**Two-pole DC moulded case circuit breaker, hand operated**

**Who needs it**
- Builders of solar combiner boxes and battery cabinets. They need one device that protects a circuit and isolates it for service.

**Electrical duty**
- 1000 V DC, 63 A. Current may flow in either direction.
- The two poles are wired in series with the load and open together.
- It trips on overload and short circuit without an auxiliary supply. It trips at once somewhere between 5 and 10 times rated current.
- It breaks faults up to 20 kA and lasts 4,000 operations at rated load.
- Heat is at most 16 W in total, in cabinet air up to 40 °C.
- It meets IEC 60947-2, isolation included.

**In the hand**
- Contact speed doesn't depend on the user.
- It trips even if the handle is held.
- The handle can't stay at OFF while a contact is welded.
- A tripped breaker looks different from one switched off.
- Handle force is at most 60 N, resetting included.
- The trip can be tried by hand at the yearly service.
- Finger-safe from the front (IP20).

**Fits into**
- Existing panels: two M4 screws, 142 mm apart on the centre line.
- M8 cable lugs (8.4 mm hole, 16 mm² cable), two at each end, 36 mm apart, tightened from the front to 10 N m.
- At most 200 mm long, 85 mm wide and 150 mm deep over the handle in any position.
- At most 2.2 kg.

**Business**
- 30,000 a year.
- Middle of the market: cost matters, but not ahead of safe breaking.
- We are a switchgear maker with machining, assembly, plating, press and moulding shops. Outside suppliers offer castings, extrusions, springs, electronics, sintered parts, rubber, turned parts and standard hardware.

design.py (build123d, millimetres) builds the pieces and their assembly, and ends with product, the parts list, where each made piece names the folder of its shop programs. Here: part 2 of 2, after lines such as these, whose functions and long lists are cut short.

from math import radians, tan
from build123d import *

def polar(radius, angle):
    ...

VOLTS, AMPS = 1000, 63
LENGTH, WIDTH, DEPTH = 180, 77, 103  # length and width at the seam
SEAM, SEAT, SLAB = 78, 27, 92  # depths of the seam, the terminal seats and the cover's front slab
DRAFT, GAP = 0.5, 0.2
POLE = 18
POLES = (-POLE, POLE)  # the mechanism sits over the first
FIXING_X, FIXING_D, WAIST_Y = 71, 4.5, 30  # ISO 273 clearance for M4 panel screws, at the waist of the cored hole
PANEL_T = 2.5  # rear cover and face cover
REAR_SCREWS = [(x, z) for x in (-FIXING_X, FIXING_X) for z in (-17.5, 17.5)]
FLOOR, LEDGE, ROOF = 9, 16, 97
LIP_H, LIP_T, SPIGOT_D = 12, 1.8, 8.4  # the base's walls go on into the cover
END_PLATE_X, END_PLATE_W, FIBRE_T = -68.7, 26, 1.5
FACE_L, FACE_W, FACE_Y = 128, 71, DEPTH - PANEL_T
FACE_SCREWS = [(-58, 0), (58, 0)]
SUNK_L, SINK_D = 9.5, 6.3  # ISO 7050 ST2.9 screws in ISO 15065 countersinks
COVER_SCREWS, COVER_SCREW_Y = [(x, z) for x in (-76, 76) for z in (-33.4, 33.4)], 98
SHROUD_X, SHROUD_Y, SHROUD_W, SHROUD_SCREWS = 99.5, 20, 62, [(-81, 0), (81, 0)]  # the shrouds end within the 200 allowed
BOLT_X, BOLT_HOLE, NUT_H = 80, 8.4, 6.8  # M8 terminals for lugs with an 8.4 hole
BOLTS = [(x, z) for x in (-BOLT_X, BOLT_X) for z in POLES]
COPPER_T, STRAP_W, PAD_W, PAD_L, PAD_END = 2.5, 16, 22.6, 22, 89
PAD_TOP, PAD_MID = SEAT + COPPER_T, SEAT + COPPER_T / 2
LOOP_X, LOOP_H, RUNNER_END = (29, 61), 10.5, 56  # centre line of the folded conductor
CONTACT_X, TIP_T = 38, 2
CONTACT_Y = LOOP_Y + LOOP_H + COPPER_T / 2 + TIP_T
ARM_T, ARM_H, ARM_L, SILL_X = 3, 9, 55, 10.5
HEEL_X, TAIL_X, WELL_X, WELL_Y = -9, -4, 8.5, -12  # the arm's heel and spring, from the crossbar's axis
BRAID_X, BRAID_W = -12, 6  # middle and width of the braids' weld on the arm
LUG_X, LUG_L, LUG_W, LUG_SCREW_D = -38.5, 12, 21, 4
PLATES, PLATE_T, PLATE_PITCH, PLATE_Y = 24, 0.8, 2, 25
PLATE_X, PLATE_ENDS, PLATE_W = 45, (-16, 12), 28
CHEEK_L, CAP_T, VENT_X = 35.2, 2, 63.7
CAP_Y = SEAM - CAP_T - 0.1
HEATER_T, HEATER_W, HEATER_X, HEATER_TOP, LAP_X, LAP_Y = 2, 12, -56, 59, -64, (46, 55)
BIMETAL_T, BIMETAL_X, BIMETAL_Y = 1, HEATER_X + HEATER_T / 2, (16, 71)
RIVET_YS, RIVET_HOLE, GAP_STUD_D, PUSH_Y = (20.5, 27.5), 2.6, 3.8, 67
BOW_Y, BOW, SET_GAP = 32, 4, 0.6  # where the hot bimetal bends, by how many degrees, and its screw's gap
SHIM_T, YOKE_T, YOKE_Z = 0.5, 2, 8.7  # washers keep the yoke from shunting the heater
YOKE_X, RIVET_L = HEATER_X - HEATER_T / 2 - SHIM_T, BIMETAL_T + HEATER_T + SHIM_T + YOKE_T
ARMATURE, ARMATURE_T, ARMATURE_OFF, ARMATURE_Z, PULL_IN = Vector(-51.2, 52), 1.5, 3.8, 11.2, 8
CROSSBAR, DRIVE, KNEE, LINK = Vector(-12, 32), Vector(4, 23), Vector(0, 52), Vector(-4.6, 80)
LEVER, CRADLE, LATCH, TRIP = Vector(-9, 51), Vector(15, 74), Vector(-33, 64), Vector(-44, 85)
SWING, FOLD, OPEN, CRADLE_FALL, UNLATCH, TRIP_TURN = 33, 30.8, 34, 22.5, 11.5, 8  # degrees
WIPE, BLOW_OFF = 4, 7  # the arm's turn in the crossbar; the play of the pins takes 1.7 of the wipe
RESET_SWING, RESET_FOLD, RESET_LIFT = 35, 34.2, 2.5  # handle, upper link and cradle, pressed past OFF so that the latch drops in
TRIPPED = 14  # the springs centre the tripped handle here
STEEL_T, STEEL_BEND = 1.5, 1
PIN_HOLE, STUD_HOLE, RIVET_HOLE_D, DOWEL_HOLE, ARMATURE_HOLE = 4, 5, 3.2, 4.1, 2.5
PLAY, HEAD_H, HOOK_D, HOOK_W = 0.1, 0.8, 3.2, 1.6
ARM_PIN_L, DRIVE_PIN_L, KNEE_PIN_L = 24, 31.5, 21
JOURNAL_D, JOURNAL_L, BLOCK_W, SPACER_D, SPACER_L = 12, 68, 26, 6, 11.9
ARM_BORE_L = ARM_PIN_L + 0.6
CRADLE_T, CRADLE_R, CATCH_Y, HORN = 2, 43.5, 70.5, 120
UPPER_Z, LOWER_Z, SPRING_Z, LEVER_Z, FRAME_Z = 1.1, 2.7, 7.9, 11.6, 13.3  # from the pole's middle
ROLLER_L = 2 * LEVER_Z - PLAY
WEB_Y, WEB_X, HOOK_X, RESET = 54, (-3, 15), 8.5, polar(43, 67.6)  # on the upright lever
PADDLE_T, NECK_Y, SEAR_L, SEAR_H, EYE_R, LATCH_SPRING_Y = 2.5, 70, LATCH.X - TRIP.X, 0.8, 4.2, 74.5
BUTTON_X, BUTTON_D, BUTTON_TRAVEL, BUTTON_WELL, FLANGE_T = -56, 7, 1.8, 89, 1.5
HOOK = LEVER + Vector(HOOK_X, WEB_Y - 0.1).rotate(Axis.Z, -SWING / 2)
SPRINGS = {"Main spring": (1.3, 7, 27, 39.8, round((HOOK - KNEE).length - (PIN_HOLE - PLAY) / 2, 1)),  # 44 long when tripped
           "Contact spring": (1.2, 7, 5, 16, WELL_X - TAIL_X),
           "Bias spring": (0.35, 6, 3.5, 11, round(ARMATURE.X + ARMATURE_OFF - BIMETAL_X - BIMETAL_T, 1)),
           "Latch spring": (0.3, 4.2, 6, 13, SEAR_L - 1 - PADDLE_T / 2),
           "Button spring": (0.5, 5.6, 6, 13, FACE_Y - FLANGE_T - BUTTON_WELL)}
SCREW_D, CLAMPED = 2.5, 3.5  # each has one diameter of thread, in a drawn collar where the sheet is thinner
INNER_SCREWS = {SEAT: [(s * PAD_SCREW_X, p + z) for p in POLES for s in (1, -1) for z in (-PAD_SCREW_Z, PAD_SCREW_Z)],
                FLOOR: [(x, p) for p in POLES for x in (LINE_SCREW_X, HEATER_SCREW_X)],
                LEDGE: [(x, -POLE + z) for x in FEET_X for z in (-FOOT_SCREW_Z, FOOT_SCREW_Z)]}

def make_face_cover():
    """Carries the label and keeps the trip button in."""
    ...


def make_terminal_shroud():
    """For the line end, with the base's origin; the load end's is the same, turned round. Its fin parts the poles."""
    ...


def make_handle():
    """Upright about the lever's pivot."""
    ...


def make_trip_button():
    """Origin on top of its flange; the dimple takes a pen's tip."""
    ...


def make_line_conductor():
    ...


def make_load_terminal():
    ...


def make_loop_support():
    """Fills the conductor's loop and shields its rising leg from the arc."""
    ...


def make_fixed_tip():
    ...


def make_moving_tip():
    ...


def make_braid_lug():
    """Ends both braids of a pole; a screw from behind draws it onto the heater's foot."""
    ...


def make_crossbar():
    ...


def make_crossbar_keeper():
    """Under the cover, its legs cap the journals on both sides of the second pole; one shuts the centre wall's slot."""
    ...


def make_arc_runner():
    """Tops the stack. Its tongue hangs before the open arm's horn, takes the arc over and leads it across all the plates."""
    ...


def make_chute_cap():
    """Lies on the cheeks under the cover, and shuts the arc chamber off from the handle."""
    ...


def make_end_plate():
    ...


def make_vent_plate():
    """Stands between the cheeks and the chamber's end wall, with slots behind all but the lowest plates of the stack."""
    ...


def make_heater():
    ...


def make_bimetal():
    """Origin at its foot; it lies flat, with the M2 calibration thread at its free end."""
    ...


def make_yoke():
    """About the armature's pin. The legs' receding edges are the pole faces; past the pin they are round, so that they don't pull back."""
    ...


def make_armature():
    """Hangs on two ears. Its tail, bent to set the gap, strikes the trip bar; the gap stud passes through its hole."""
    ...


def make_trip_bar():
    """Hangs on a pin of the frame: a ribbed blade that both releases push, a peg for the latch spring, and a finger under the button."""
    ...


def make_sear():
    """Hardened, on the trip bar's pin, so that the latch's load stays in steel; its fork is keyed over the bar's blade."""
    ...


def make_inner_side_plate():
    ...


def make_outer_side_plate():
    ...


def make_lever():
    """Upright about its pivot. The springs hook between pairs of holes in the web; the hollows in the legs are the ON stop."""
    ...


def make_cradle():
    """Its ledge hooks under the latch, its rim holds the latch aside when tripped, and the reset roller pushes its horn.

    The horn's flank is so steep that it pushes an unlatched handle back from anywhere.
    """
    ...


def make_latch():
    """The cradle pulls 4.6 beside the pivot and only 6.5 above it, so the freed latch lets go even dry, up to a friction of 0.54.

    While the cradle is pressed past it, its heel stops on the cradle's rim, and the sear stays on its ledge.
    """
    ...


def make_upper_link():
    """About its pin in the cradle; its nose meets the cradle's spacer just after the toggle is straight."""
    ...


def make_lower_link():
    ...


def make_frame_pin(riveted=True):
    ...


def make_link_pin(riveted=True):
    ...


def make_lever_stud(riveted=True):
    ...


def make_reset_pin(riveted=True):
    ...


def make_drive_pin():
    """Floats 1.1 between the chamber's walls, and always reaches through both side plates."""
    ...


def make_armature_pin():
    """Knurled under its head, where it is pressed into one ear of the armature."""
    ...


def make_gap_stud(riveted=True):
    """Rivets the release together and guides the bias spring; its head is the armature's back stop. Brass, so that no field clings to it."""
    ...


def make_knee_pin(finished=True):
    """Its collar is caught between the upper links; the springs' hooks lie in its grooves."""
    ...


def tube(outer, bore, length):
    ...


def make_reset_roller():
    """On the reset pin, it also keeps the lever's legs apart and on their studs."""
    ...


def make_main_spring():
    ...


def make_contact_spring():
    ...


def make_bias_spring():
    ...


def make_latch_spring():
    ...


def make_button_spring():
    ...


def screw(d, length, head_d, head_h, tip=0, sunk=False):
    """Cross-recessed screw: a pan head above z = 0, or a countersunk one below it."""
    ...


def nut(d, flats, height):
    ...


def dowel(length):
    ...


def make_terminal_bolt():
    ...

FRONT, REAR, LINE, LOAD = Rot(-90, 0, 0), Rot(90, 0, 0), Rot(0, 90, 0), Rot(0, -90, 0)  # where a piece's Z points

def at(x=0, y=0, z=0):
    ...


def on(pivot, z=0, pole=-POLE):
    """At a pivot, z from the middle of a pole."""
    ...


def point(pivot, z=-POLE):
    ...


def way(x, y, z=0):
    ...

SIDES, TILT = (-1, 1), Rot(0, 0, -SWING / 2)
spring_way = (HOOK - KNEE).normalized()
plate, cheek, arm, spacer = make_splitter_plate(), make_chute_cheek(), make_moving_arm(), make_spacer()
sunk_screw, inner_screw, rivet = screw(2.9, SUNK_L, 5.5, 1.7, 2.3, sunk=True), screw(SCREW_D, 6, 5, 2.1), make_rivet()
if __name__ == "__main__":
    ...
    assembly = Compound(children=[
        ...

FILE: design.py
        at() * make_face_cover(),  # Face cover-1
        *[at(x, 0, z) * REAR * sunk_screw for x, z in REAR_SCREWS],  # Rear screw
        *[at(x, DEPTH, z) * FRONT * sunk_screw for x, z in FACE_SCREWS],  # Face screw
        *[at() * Rot(0, 90 - 90 * s, 0) * make_terminal_shroud() for s in SIDES],  # Terminal shroud
        *[at(x, DEPTH + PANEL_T, z) * FRONT * sunk_screw for x, z in SHROUD_SCREWS],  # Shroud screw
        *[at(x, COVER_SCREW_Y, z) * FRONT * screw(3.5, 32, 6.6, 2.9, 2.8) for x, z in COVER_SCREWS],  # Cover screw
        *[at(x, y - CLAMPED, z) * REAR * inner_screw for y in INNER_SCREWS for x, z in INNER_SCREWS[y]],  # Inner screw
        *[at(x, SEAT - NUT_H, z) * FRONT * nut(8, 13, NUT_H) for x, z in BOLTS],  # Terminal nut
        *[at(x, PAD_TOP, z) * FRONT * tube(16, 8.4, 1.6) for x, z in BOLTS],  # Washer
        *[at(x, PAD_TOP + 1.6, z) * FRONT * tube(14.8, 8.1, 2) for x, z in BOLTS],  # Spring washer
        *[at(x, PAD_TOP + 3.6, z) * FRONT * make_terminal_bolt() for x, z in BOLTS],  # Terminal bolt
        *[at(z=z) * make_line_conductor() for z in POLES],  # Line conductor
        *[at(sum(LOOP_X) / 2, FLOOR + COPPER_T, z) * make_loop_support() for z in POLES],  # Loop support
        *[at(CONTACT_X, CONTACT_Y - TIP_T, z) * make_fixed_tip() for z in POLES],  # Fixed tip
        *[at(CONTACT_X, CONTACT_Y, z) * make_moving_tip() for z in POLES],  # Moving tip
        *[on(CROSSBAR, pole=z) * arm for z in POLES],  # Moving arm
        *[at(LUG_X, FLOOR + HEATER_T, z) * make_braid_lug() for z in POLES],  # Braid lug
        *[at(LUG_X, FLOOR, z) * REAR * tube(9, 4.3, 0.5) for z in POLES],  # Lug washer
        *[at(LUG_X, FLOOR - 0.5, z) * REAR * screw(LUG_SCREW_D, 8, 8, 3.1) for z in POLES],  # Lug screw
        *[on(CROSSBAR + (TAIL_X, WELL_Y), pole=z) * LINE * make_contact_spring() for z in POLES],  # Contact spring
        *[on(CROSSBAR, pole=s * (JOURNAL_L - ARM_BORE_L) / 2) * Pos(0, 0, -ARM_PIN_L / 2) * dowel(ARM_PIN_L) for s in SIDES],  # Arm pin
        on(CROSSBAR, pole=0) * make_crossbar(),  # Crossbar-1
        on(CROSSBAR, pole=0) * make_crossbar_keeper(),  # Crossbar keeper-1
        on(DRIVE) * make_drive_pin(),  # Drive pin-1
        *[at(PLATE_X, PLATE_Y + PLATE_T / 2 + n * PLATE_PITCH, z) * Rot(180 * n, 0, 0) * plate
          for z in POLES for n in range(PLATES)],  # Splitter plate
        *[at(PLATE_X, PLATE_Y + PLATES * PLATE_PITCH, z) * make_arc_runner() for z in POLES],  # Arc runner
        *[at(0, CAP_Y, z) * make_chute_cap() for z in POLES],  # Chute cap
        *[at(PLATE_X, FLOOR, z + s * (PLATE_W + FIBRE_T) / 2) * Rot(0, 90 + 90 * s, 0) * cheek for z in POLES for s in SIDES],  # Chute cheek
        *[at(VENT_X, PAD_TOP, z) * LINE * make_vent_plate() for z in POLES],  # Vent plate
        *[at(END_PLATE_X, PAD_TOP, z) * LINE * make_end_plate() for z in POLES],  # End plate
        *[at(z=z) * make_load_terminal() for z in POLES],  # Load terminal
        *[at(z=z) * make_heater() for z in POLES],  # Heater
        *[at(BIMETAL_X, BIMETAL_Y[0], z) * LINE * make_bimetal() for z in POLES],  # Bimetal
        *[at(BIMETAL_X + BIMETAL_T, RIVET_YS[0], z) * LINE * rivet for z in POLES],  # Rivet
        *[at(BIMETAL_X + BIMETAL_T, RIVET_YS[1], z) * LINE * make_gap_stud() for z in POLES],  # Gap stud
        *[at(YOKE_X, y, z) * LINE * tube(6, 2.7, SHIM_T) for z in POLES for y in RIVET_YS],  # Yoke washer
        *[at(TRIP.X - PADDLE_T / 2 - SET_GAP - 12, PUSH_Y, z) * LOAD * screw(2, 12, 4, 1.6) for z in POLES],  # Calibration screw
        *[at(BIMETAL_X, PUSH_Y, z) * LOAD * nut(2, 4, 1.6) for z in POLES],  # Lock nut
        *[on(ARMATURE, pole=z) * make_yoke() for z in POLES],  # Yoke
        *[on(ARMATURE, pole=z) * make_armature() for z in POLES],  # Armature
        *[on(ARMATURE, pole=z) * make_armature_pin() for z in POLES],  # Armature pin
        *[at(BIMETAL_X + BIMETAL_T, RIVET_YS[1], z) * LINE * make_bias_spring() for z in POLES],  # Bias spring
        on(TRIP, pole=0) * make_trip_bar(),  # Trip bar-1
        on(TRIP) * make_sear(),  # Sear-1
        at(TRIP.X + PADDLE_T / 2, LATCH_SPRING_Y, -POLE) * LINE * make_latch_spring(),  # Latch spring-1
        at(BUTTON_X, FACE_Y, POLE) * make_trip_button(),  # Trip button-1
        at(BUTTON_X, BUTTON_WELL, POLE) * FRONT * make_button_spring(),  # Button spring-1
        on(CROSSBAR, FRAME_Z) * make_inner_side_plate(),  # Inner side plate-1
        on(CROSSBAR, -FRAME_Z) * make_outer_side_plate(),  # Outer side plate-1
        *[on(pivot) * make_frame_pin() for pivot in (CRADLE, LATCH, TRIP)],  # Frame pin
        *[on(pivot, s * (FRAME_Z + CRADLE_T / 2) / 2 - SPACER_L / 2) * spacer for pivot in (CRADLE, LATCH) for s in SIDES],  # Spacer
        *[on(LEVER, s * LEVER_Z) * Rot(90 - 90 * s, 0, 0) * make_lever_stud() for s in SIDES],  # Lever stud
        on(LEVER) * TILT * make_lever(),  # Lever-1
        on(LEVER) * TILT * Pos(RESET) * make_reset_pin(),  # Reset pin-1
        on(LEVER, -ROLLER_L / 2) * TILT * Pos(RESET) * make_reset_roller(),  # Reset roller-1
        on(LEVER) * TILT * make_handle(),  # Handle-1
        on(CRADLE) * make_cradle(),  # Cradle-1
        on(LATCH) * make_latch(),  # Latch-1
        on(LINK) * make_link_pin(),  # Link pin-1
        *[on(LINK, s * (UPPER_Z + STEEL_T / 2)) * make_upper_link() for s in SIDES],  # Upper link
        on(KNEE) * make_knee_pin(),  # Knee pin-1
        *[on(DRIVE, s * (LOWER_Z + STEEL_T / 2)) * make_lower_link() for s in SIDES],  # Lower link
        *[on(KNEE + spring_way * (PIN_HOLE - PLAY) / 2, s * SPRING_Z) * Plane((0, 0), z_dir=spring_way).location
          * make_main_spring() for s in SIDES],  # Main spring
    ])

    def made(material, finish, *names, **more):
        return {name: {"folder": name.lower().replace(" ", "_"), "material": material, "finish": finish, **more} for name in names}

    def copies(name, *numbers):
        return [f"{name}-{n}" for n in numbers]

    def hinge(name, pivot, range_=None, parent="case", pole=-POLE, **more):
        return {"name": name, "type": "hinge", "on": parent, "moves": name, "at": point(pivot, pole), "axis": way(0, 0, 1),
                **({"range": range_} if range_ else {}), **more}

    def put(direction, travel, *names):
        return {"put": list(names), "from": list(direction), "travel": travel}

    def first(*names):
        return {"put": list(names)}

    def group(name, *steps):
        return {"group": name, "steps": list(steps)}

    def state(seconds, handle=0, fold=0, latch=0, cradle=0, button=0, bow=0):
        return {"seconds": seconds, "move": {"handle": handle, "upper link": -fold, "latch": latch, "cradle": -cradle,
                                             "button": button, "bimetal 1": -bow}}

    def switch_on():
        return [state(0.5, 9, FOLD), state(0.1), state(0.2)]

    def trip(**cause):
        """The latch lets go, the contacts fly open and the handle settles midway; then the handle presses the cradle back."""
        tripped = {"latch": UNLATCH, "cradle": CRADLE_FALL, **cause}
        return [state(0.3, **cause), state(0.1, latch=UNLATCH, **cause), state(0.1, **tripped),
                state(0.2, TRIPPED, **tripped), state(0.4, TRIPPED, **tripped),
                state(0.1, 18.8, **tripped), state(0.1, 23.5, 12.1, UNLATCH, 13.8, **cause),
                state(0.1, 28.2, 22.1, UNLATCH, 6.4, **cause), state(0.2, SWING, FOLD, UNLATCH, **cause),
                state(0.1, RESET_SWING, RESET_FOLD, UNLATCH, -RESET_LIFT, **cause),
                state(0.1, RESET_SWING, RESET_FOLD, 0, -RESET_LIFT, **cause),
                state(0.1, RESET_SWING, RESET_FOLD, 0, -RESET_LIFT), state(0.1, SWING, FOLD)]

    UP, DOWN, OUTER, INNER, AHEAD, BEHIND = way(0, 1), way(0, -1), way(0, 0, -1), way(0, 0, 1), way(1, 0), way(-1, 0)
    GRIP_WAY = way(*polar(1, 90 - SWING / 2))
    BOTH = list(enumerate(POLES, 1))
    SUNK = {"bought": f"countersunk tapping screw ISO 7050 ST2.9x{SUNK_L}", "material": "steel", "finish": "zinc steel", "grams": 0.3,
            "threads": [{"male": True, "d": 2.9, "pitch": -1.1, "from": [0, 0, -1.7], "to": [0, 0, -SUNK_L]}]}

    def pole_groups(n):
        plates = copies("Splitter plate", *range(PLATES * (n - 1) + 1, PLATES * n + 1))
        return [
            group(f"line {n}", first(f"Line conductor-{n}"), put(UP, 10, f"Fixed tip-{n}"), put(OUTER, 30, f"Loop support-{n}")),
            group(f"arm {n}", first(f"Moving arm-{n}"), put(DOWN, 10, f"Moving tip-{n}"), put(BEHIND, 10, f"Braid lug-{n}")),
            group(f"chute {n}", first(f"Chute cheek-{2 * n - 1}"), put(INNER, 10, *plates, f"Arc runner-{n}"),
                  put(INNER, 10, f"Chute cheek-{2 * n}")),
            group(f"release {n}", first(f"Heater-{n}"), put(DOWN, 50, f"Load terminal-{n}"),
                  put(DOWN, 30, *copies("Yoke washer", 2 * n - 1, 2 * n)), put(DOWN, 55, f"Yoke-{n}"),
                  put(AHEAD, 25, f"Bimetal-{n}"), put(AHEAD, 25, f"Rivet-{n}"),
                  put(BEHIND, 15, f"Lock nut-{n}"), put(BEHIND, 25, f"Calibration screw-{n}"),
                  put(AHEAD, 20, f"Bias spring-{n}"), put(AHEAD, 20, f"Armature-{n}"), put(OUTER, 30, f"Armature pin-{n}"),
                  put(AHEAD, 25, f"Gap stud-{n}"))]

    product = {
        "name": "Two-pole DC moulded case circuit breaker",
        "yearly": 30000,
        "stands": False, "mounted": ["Base-1"],
        "pieces": {
            **made("BMC", "#474b47 plastic", "Base", "Main cover"),
            **made("BMC", "#d8d5c8 plastic", "Loop support"),
            **made("PA6-GF30 V0", "#373d36 plastic", "Rear cover", "Terminal shroud"),
            **made("PA6-GF30 V0", "black plastic", "Handle"),
            **made("PC V0", "#474b47 plastic", "Face cover"),
            **made("PC V0", "#c0281e plastic", "Trip button"),
            **made("PBT-GF30 V0", "#e6e2d3 plastic", "Trip bar", "Crossbar keeper"),
            **made("bakelite", "black plastic", "Crossbar"),  # glass-filled phenolic
            **made("vulcanised fibre", "#a8442e plastic", "Chute cap", "Chute cheek", "Vent plate", "End plate"),
            **made("copper ETP", "silver", "Line conductor", "Load terminal", "Moving arm", "Braid lug"),
            **made("silver contact AgSnO2", "silver", "Fixed tip", "Moving tip"),
            **made("manganin copper alloy", "silver", "Heater"),
            **made("bimetal strip steel", "steel", "Bimetal", threads=[
                {"male": False, "d": 2, "pitch": 0.4, "from": [0, PUSH_Y - BIMETAL_Y[0], 0], "to": [0, PUSH_Y - BIMETAL_Y[0], BIMETAL_T]}]),
            **made("steel DC01", "nickel", "Splitter plate", set=True),
            **made("steel DC01", "nickel", "Arc runner"),
            **made("steel DC01", "zinc steel", "Yoke", "Armature", "Inner side plate", "Outer side plate", "Lever",
                   "Upper link", "Lower link"),
            **made("mild steel S235", "zinc steel", "Spacer", "Reset roller"),
            **made("steel C45", "blackened steel", "Cradle", "Latch", "Sear"),
            **made("case-hardening steel 16MnCr5", "blackened steel", "Knee pin"),
            **made("cold-heading steel C10C", "zinc steel", "Frame pin", "Link pin", "Lever stud", "Reset pin", set=True),
            **made("cold-heading steel C10C", "zinc steel", "Drive pin"),
            **made("brass C260", "brass", "Armature pin"),
            **made("brass C260", "brass", "Gap stud", set=True),
            **made("spring steel", "steel", *SPRINGS),
            "Rear screw": SUNK, "Face screw": SUNK, "Shroud screw": SUNK,
            "Cover screw": {"bought": "TAPPING 3.5x32"}, "Inner screw": {"bought": f"ISO7045 M{SCREW_D}x6"},
            "Terminal bolt": {"bought": "ISO4762 M8x16", "finish": "zinc steel"}, "Terminal nut": {"bought": "ISO4032 M8"},
            "Washer": {"bought": "ISO7089 M8"},
            "Lug screw": {"bought": f"ISO7045 M{LUG_SCREW_D}x8"}, "Lug washer": {"bought": f"DIN137 M{LUG_SCREW_D}"},
            "Spring washer": {"bought": "spring lock washer DIN 127 B8", "material": "spring steel", "finish": "zinc steel", "grams": 1.6},
            "Calibration screw": {"bought": "ISO7045 M2x12"}, "Lock nut": {"bought": "ISO4032 M2"},
            "Rivet": {"bought": f"RIVET 2.5x{RIVET_L}"}, "Yoke washer": {"bought": "ISO7089 M2.5"},
            "Arm pin": {"bought": f"ISO2338 4x{ARM_PIN_L}"}},
        "bodies": {  # the knee pin and the arm pins float in both their pieces
            "case": ["Base-1"],
            "handle": ["Lever-1", "Handle-1", "Reset pin-1", "Reset roller-1"],
            "cradle": ["Cradle-1"],
            "upper link": ["Upper link-1", "Upper link-2", "Link pin-1", "Knee pin-1"],
            "lower link": ["Lower link-1", "Lower link-2"],
            "crossbar": ["Crossbar-1", "Drive pin-1", "Arm pin-1", "Arm pin-2"],
            **{f"arm {n}": [f"Moving arm-{n}", f"Moving tip-{n}"] for n, _ in BOTH},
            **{f"armature {n}": [f"Armature-{n}", f"Armature pin-{n}"] for n, _ in BOTH},
            **{f"bimetal {n}": [f"Bimetal-{n}", f"Calibration screw-{n}", f"Lock nut-{n}"] for n, _ in BOTH},
            "latch": ["Latch-1"], "trip bar": ["Trip bar-1", "Sear-1"], "button": ["Trip button-1"]},
        "joins": [
            # tips and heater laps are silver-brazed by resistance heating, with no furnace
            *[[f"{a}-{n}", f"{b}-{n}", "solder"] for n, _ in BOTH
              for a, b in (("Fixed tip", "Line conductor"), ("Moving tip", "Moving arm"), ("Heater", "Load terminal"))],
            *[[f"Splitter plate-{k + 1}", f"Chute cheek-{k // PLATES * 2 + n}", "stake"] for k in range(2 * PLATES) for n in (1, 2)],
            *[[f"Armature pin-{n}", f"Armature-{n}", "press"] for n, _ in BOTH],
            *[[f"Gap stud-{n}", f"Yoke-{n}", "stake"] for n, _ in BOTH],
            *[[f"Frame pin-{n}", f"{side} side plate-1", "stake"] for n in (1, 2, 3) for side in ("Inner", "Outer")],
            ["Lever stud-1", "Outer side plate-1", "stake"], ["Lever stud-2", "Inner side plate-1", "stake"],
            ["Link pin-1", "Upper link-1", "stake"], ["Link pin-1", "Upper link-2", "stake"], ["Reset pin-1", "Lever-1", "stake"]],
        "joints": [
            # the handle moves first: its springs throw the toggle, and its reset roller lifts the cradle past OFF
            hinge("handle", LEVER, [0, RESET_SWING], after={"cradle": RESET_LIFT}),
            hinge("upper link", LINK, [-RESET_FOLD, 0], "cradle", after={"cradle": RESET_LIFT, "handle": RESET_SWING}),
            # either bimetal or armature frees latch and cradle as the button does
            hinge("cradle", CRADLE, [-CRADLE_FALL, RESET_LIFT], after={"button": BUTTON_TRAVEL, "latch": UNLATCH, "upper link": 0}),
            # these two turn only as far as the toggle takes them
            hinge("lower link", KNEE, parent="upper link"),
            hinge("crossbar", CROSSBAR),
            *[hinge(f"arm {n}", CROSSBAR, [-WIPE, BLOW_OFF], "crossbar", z) for n, z in BOTH],
            hinge("trip bar", TRIP, [0, TRIP_TURN]),
            hinge("latch", LATCH, [0, UNLATCH], after={"button": BUTTON_TRAVEL}),
            *[hinge(f"armature {n}", ARMATURE, [-PULL_IN, 0], pole=z) for n, z in BOTH],
            # a bimetal curves along its whole free length
            *[hinge(f"bimetal {n}", Vector(BIMETAL_X, BOW_Y), [-BOW, 0], pole=z, flexes=f"Bimetal-{n}", holds_by="load") for n, z in BOTH],
            {"name": "button", "type": "slide", "on": "case", "moves": "button", "at": point(Vector(BUTTON_X, FACE_Y), POLE),
             "axis": DOWN, "range": [0, BUTTON_TRAVEL]}],
        "loops": [{"between": ["lower link", "crossbar"], "at": point(DRIVE), "axis": way(0, 0, 1)}],
        "followers": [{"joint": f"arm {n}", "between": [f"Moving tip-{n}", f"Fixed tip-{n}"], "toward": -1} for n, _ in BOTH]
        + [{"joint": "trip bar", "toward": -1,  # at rest, and until it is reset, its sear lies on the latch
            "between": ["Trip bar-1", "Trip button-1", *copies("Armature", 1, 2), *copies("Calibration screw", 1, 2)]}],
        "stops": [
            {"joint": "handle", "at": 0, "between": ["Lever-1", "Spacer-1"]},
            {"joint": "handle", "at": RESET_SWING, "between": ["Handle-1", "Main cover-1"]},
            {"joint": "upper link", "at": 0, "between": ["Upper link-1", "Spacer-1"]},
            {"joint": "upper link", "at": -RESET_FOLD, "between": ["Drive pin-1", "Outer side plate-1"]},
            {"joint": "cradle", "at": -CRADLE_FALL, "between": ["Drive pin-1", "Outer side plate-1"]},
            *[{"joint": f"armature {n}", "at": end, "between": [f"Armature-{n}", other]} for n, _ in BOTH
              for end, other in ((0, f"Gap stud-{n}"), (-PULL_IN, f"Yoke-{n}"))],
            {"joint": "button", "at": 0, "between": ["Trip button-1", "Face cover-1"]},
            {"joint": "button", "at": BUTTON_TRAVEL, "between": ["Trip button-1", "Main cover-1"]}],
        "springs": [
            *[{"copy": f"Main spring-{n}", "from": ["upper link", point(KNEE + spring_way * (PIN_HOLE - PLAY) / 2, s * SPRING_Z - POLE)],
               "to": ["handle", point(HOOK, s * SPRING_Z - POLE)]} for n, s in enumerate(SIDES, 1)],
            *[{"copy": f"Contact spring-{n}", "from": [f"arm {n}", point(CROSSBAR + (TAIL_X, WELL_Y), z)],
               "to": ["crossbar", point(CROSSBAR + (WELL_X, WELL_Y), z)]} for n, z in BOTH],
            *[{"copy": f"Bias spring-{n}", "from": ["case", point(Vector(BIMETAL_X + BIMETAL_T, RIVET_YS[1]), z)],
               "to": [f"armature {n}", point(Vector(ARMATURE.X + ARMATURE_OFF, RIVET_YS[1]), z)]} for n, z in BOTH],
            {"copy": "Latch spring-1", "from": ["trip bar", point(Vector(TRIP.X + PADDLE_T / 2, LATCH_SPRING_Y))],
             "to": ["latch", point(Vector(LATCH.X - 1, LATCH_SPRING_Y))]},
            {"copy": "Button spring-1", "from": ["case", point(Vector(BUTTON_X, BUTTON_WELL), POLE)],
             "to": ["button", point(Vector(BUTTON_X, FACE_Y - FLANGE_T), POLE)]}],
        "order": [
            *pole_groups(1), *pole_groups(2),
            group("toggle", first("Upper link-1"), put(INNER, 20, "Link pin-1", "Knee pin-1"), put(INNER, 20, "Cradle-1"),
                  put(INNER, 20, "Upper link-2"), put(OUTER, 15, "Lower link-1"), put(INNER, 15, "Lower link-2")),
            group("outer side", first("Outer side plate-1"), put(INNER, 15, "Lever stud-1")),
            group("inner side", first("Inner side plate-1"), put(OUTER, 15, "Lever stud-2")),
            group("lever", first("Lever-1"), put(AHEAD, 20, "Reset roller-1"), put(OUTER, 35, "Reset pin-1")),
            group("trip", first("Trip bar-1"), put(UP, 20, "Sear-1"), put(AHEAD, 15, "Latch spring-1")),
            group("mechanism", first("@toggle"), put(BEHIND, 15, "Latch-1"), put(BEHIND, 20, "@trip"),
                  put(INNER, 35, *copies("Frame pin", 1, 2, 3)), put(OUTER, 20, "Spacer-1", "Spacer-3"),
                  put(INNER, 20, "Spacer-2", "Spacer-4"), put(way(*polar(1, 100)), 60, "@lever"),
                  put(OUTER, 20, "@outer side"), put(INNER, 55, "@inner side"),
                  {"put": ["Main spring-1", "Main spring-2"], "path": [way(*spring_way.rotate(Axis.Z, 90) * 20), way(0, 55)]}),
            group("switch", first("Crossbar-1"), put(BEHIND, 25, "Contact spring-1", "Contact spring-2"),
                  *[{"put": [f"@arm {n}"], "path": [way(-5, 0), way(0, 35)]} for n, _ in BOTH],
                  put(OUTER, 35, "Arm pin-1"), put(INNER, 35, "Arm pin-2"), put(UP, 45, "@mechanism"), put(OUTER, 40, "Drive pin-1")),
            first("Base-1"),
            put(UP, 70, *copies("Terminal nut", 1, 2, 3, 4)),
            *[put(UP, 80, f"@{name} {n}") for name in ("line", "release") for n, _ in BOTH],
            put(UP, 90, "@switch"), put(UP, 55, "Crossbar keeper-1"),
            put(DOWN, 35, *copies("Inner screw", *range(1, 17))),
            *[put(DOWN, 20, *copies(name, 1, 2)) for name in ("Lug washer", "Lug screw")],
            # the releases are calibrated now, from the open load end; no later piece moves the trip bar
            *[put(UP, 85, f"@chute {n}") for n, _ in BOTH],
            put(UP, 65, "Vent plate-1", "Vent plate-2", "End plate-1", "End plate-2"), put(UP, 20, "Chute cap-1", "Chute cap-2"),
            put(GRIP_WAY, 40, "Handle-1"),
            {"put": ["Main cover-1"], "path": [way(0, LIP_H + GAP), [50 * c for c in GRIP_WAY]]},
            put(UP, 40, *copies("Cover screw", 1, 2, 3, 4)), put(UP, 20, "Button spring-1"), put(UP, 30, "Trip button-1"),
            put(UP, 40, "Face cover-1"), put(UP, 15, "Face screw-1", "Face screw-2"),
            put(DOWN, 10, "Rear cover-1"), put(DOWN, 15, *copies("Rear screw", 1, 2, 3, 4)),
            *[put(UP, 90, *copies(name, 1, 2, 3, 4)) for name in ("Washer", "Spring washer", "Terminal bolt")],
            put(UP, 90, *copies("Terminal shroud", 1, 2)), put(UP, 15, *copies("Shroud screw", 1, 2))],
        # two bare copper braids a pole; their ends, pressed 2 thick, are lap-welded to arm and lug on the bench
        "harnesses": [{
            "name": f"Braid {n}{letter}", "after": f"Braid lug-{n}",
            "ends": {"arm": {"on": f"Moving arm-{n}", "by": "weld", "at": point(CROSSBAR + (BRAID_X, 2.5), z + s * (ARM_T / 2 + 1)),
                             "out": way(*polar(1, 70) + (0, 0, s * 0.15))},
                     "lug": {"on": f"Braid lug-{n}", "by": "weld", "at": point(Vector(LUG_X - 3, FLOOR + HEATER_T + ARM_T), z + s * 7),
                             "out": UP}},
            "runs": [["arm", 62, "lug"]],
            "wires": [[f"pole {n}", "arm.1", "lug.1", "10 mm2 flex copper", AMPS / 2]]}
            for n, z in BOTH for letter, s in zip("ab", SIDES)],
        "show": [state(0.5, 27), state(0.1, SWING, FOLD), state(0.3, SWING, FOLD), *switch_on(),
                 *trip(bow=BOW), *switch_on(), *trip(button=BUTTON_TRAVEL), *switch_on()],
        # IP20 holds from the front, with the shrouds on and the lugs' barrels sleeved
        "spec": {"volts": VOLTS, "amps": AMPS, "ka": 20, "watts_lost": 14, "ip": 20, "size": [2 * SHROUD_X, WIDTH, None], "grams": 1900,
                 "hot": {f"Heater-{n}": 105 for n, _ in BOTH},
                 "mates": [["Base-1", f"holes {2 * FIXING_X}"],
                           *[[f"Terminal bolt-{n}", "stud M8", point(Vector(x, PAD_TOP), z), UP] for n, (x, z) in enumerate(BOLTS, 1)]],
                 "swap": {"pull": UP, "grip": "Main cover-1", "live": False, "tools": True}},
    }
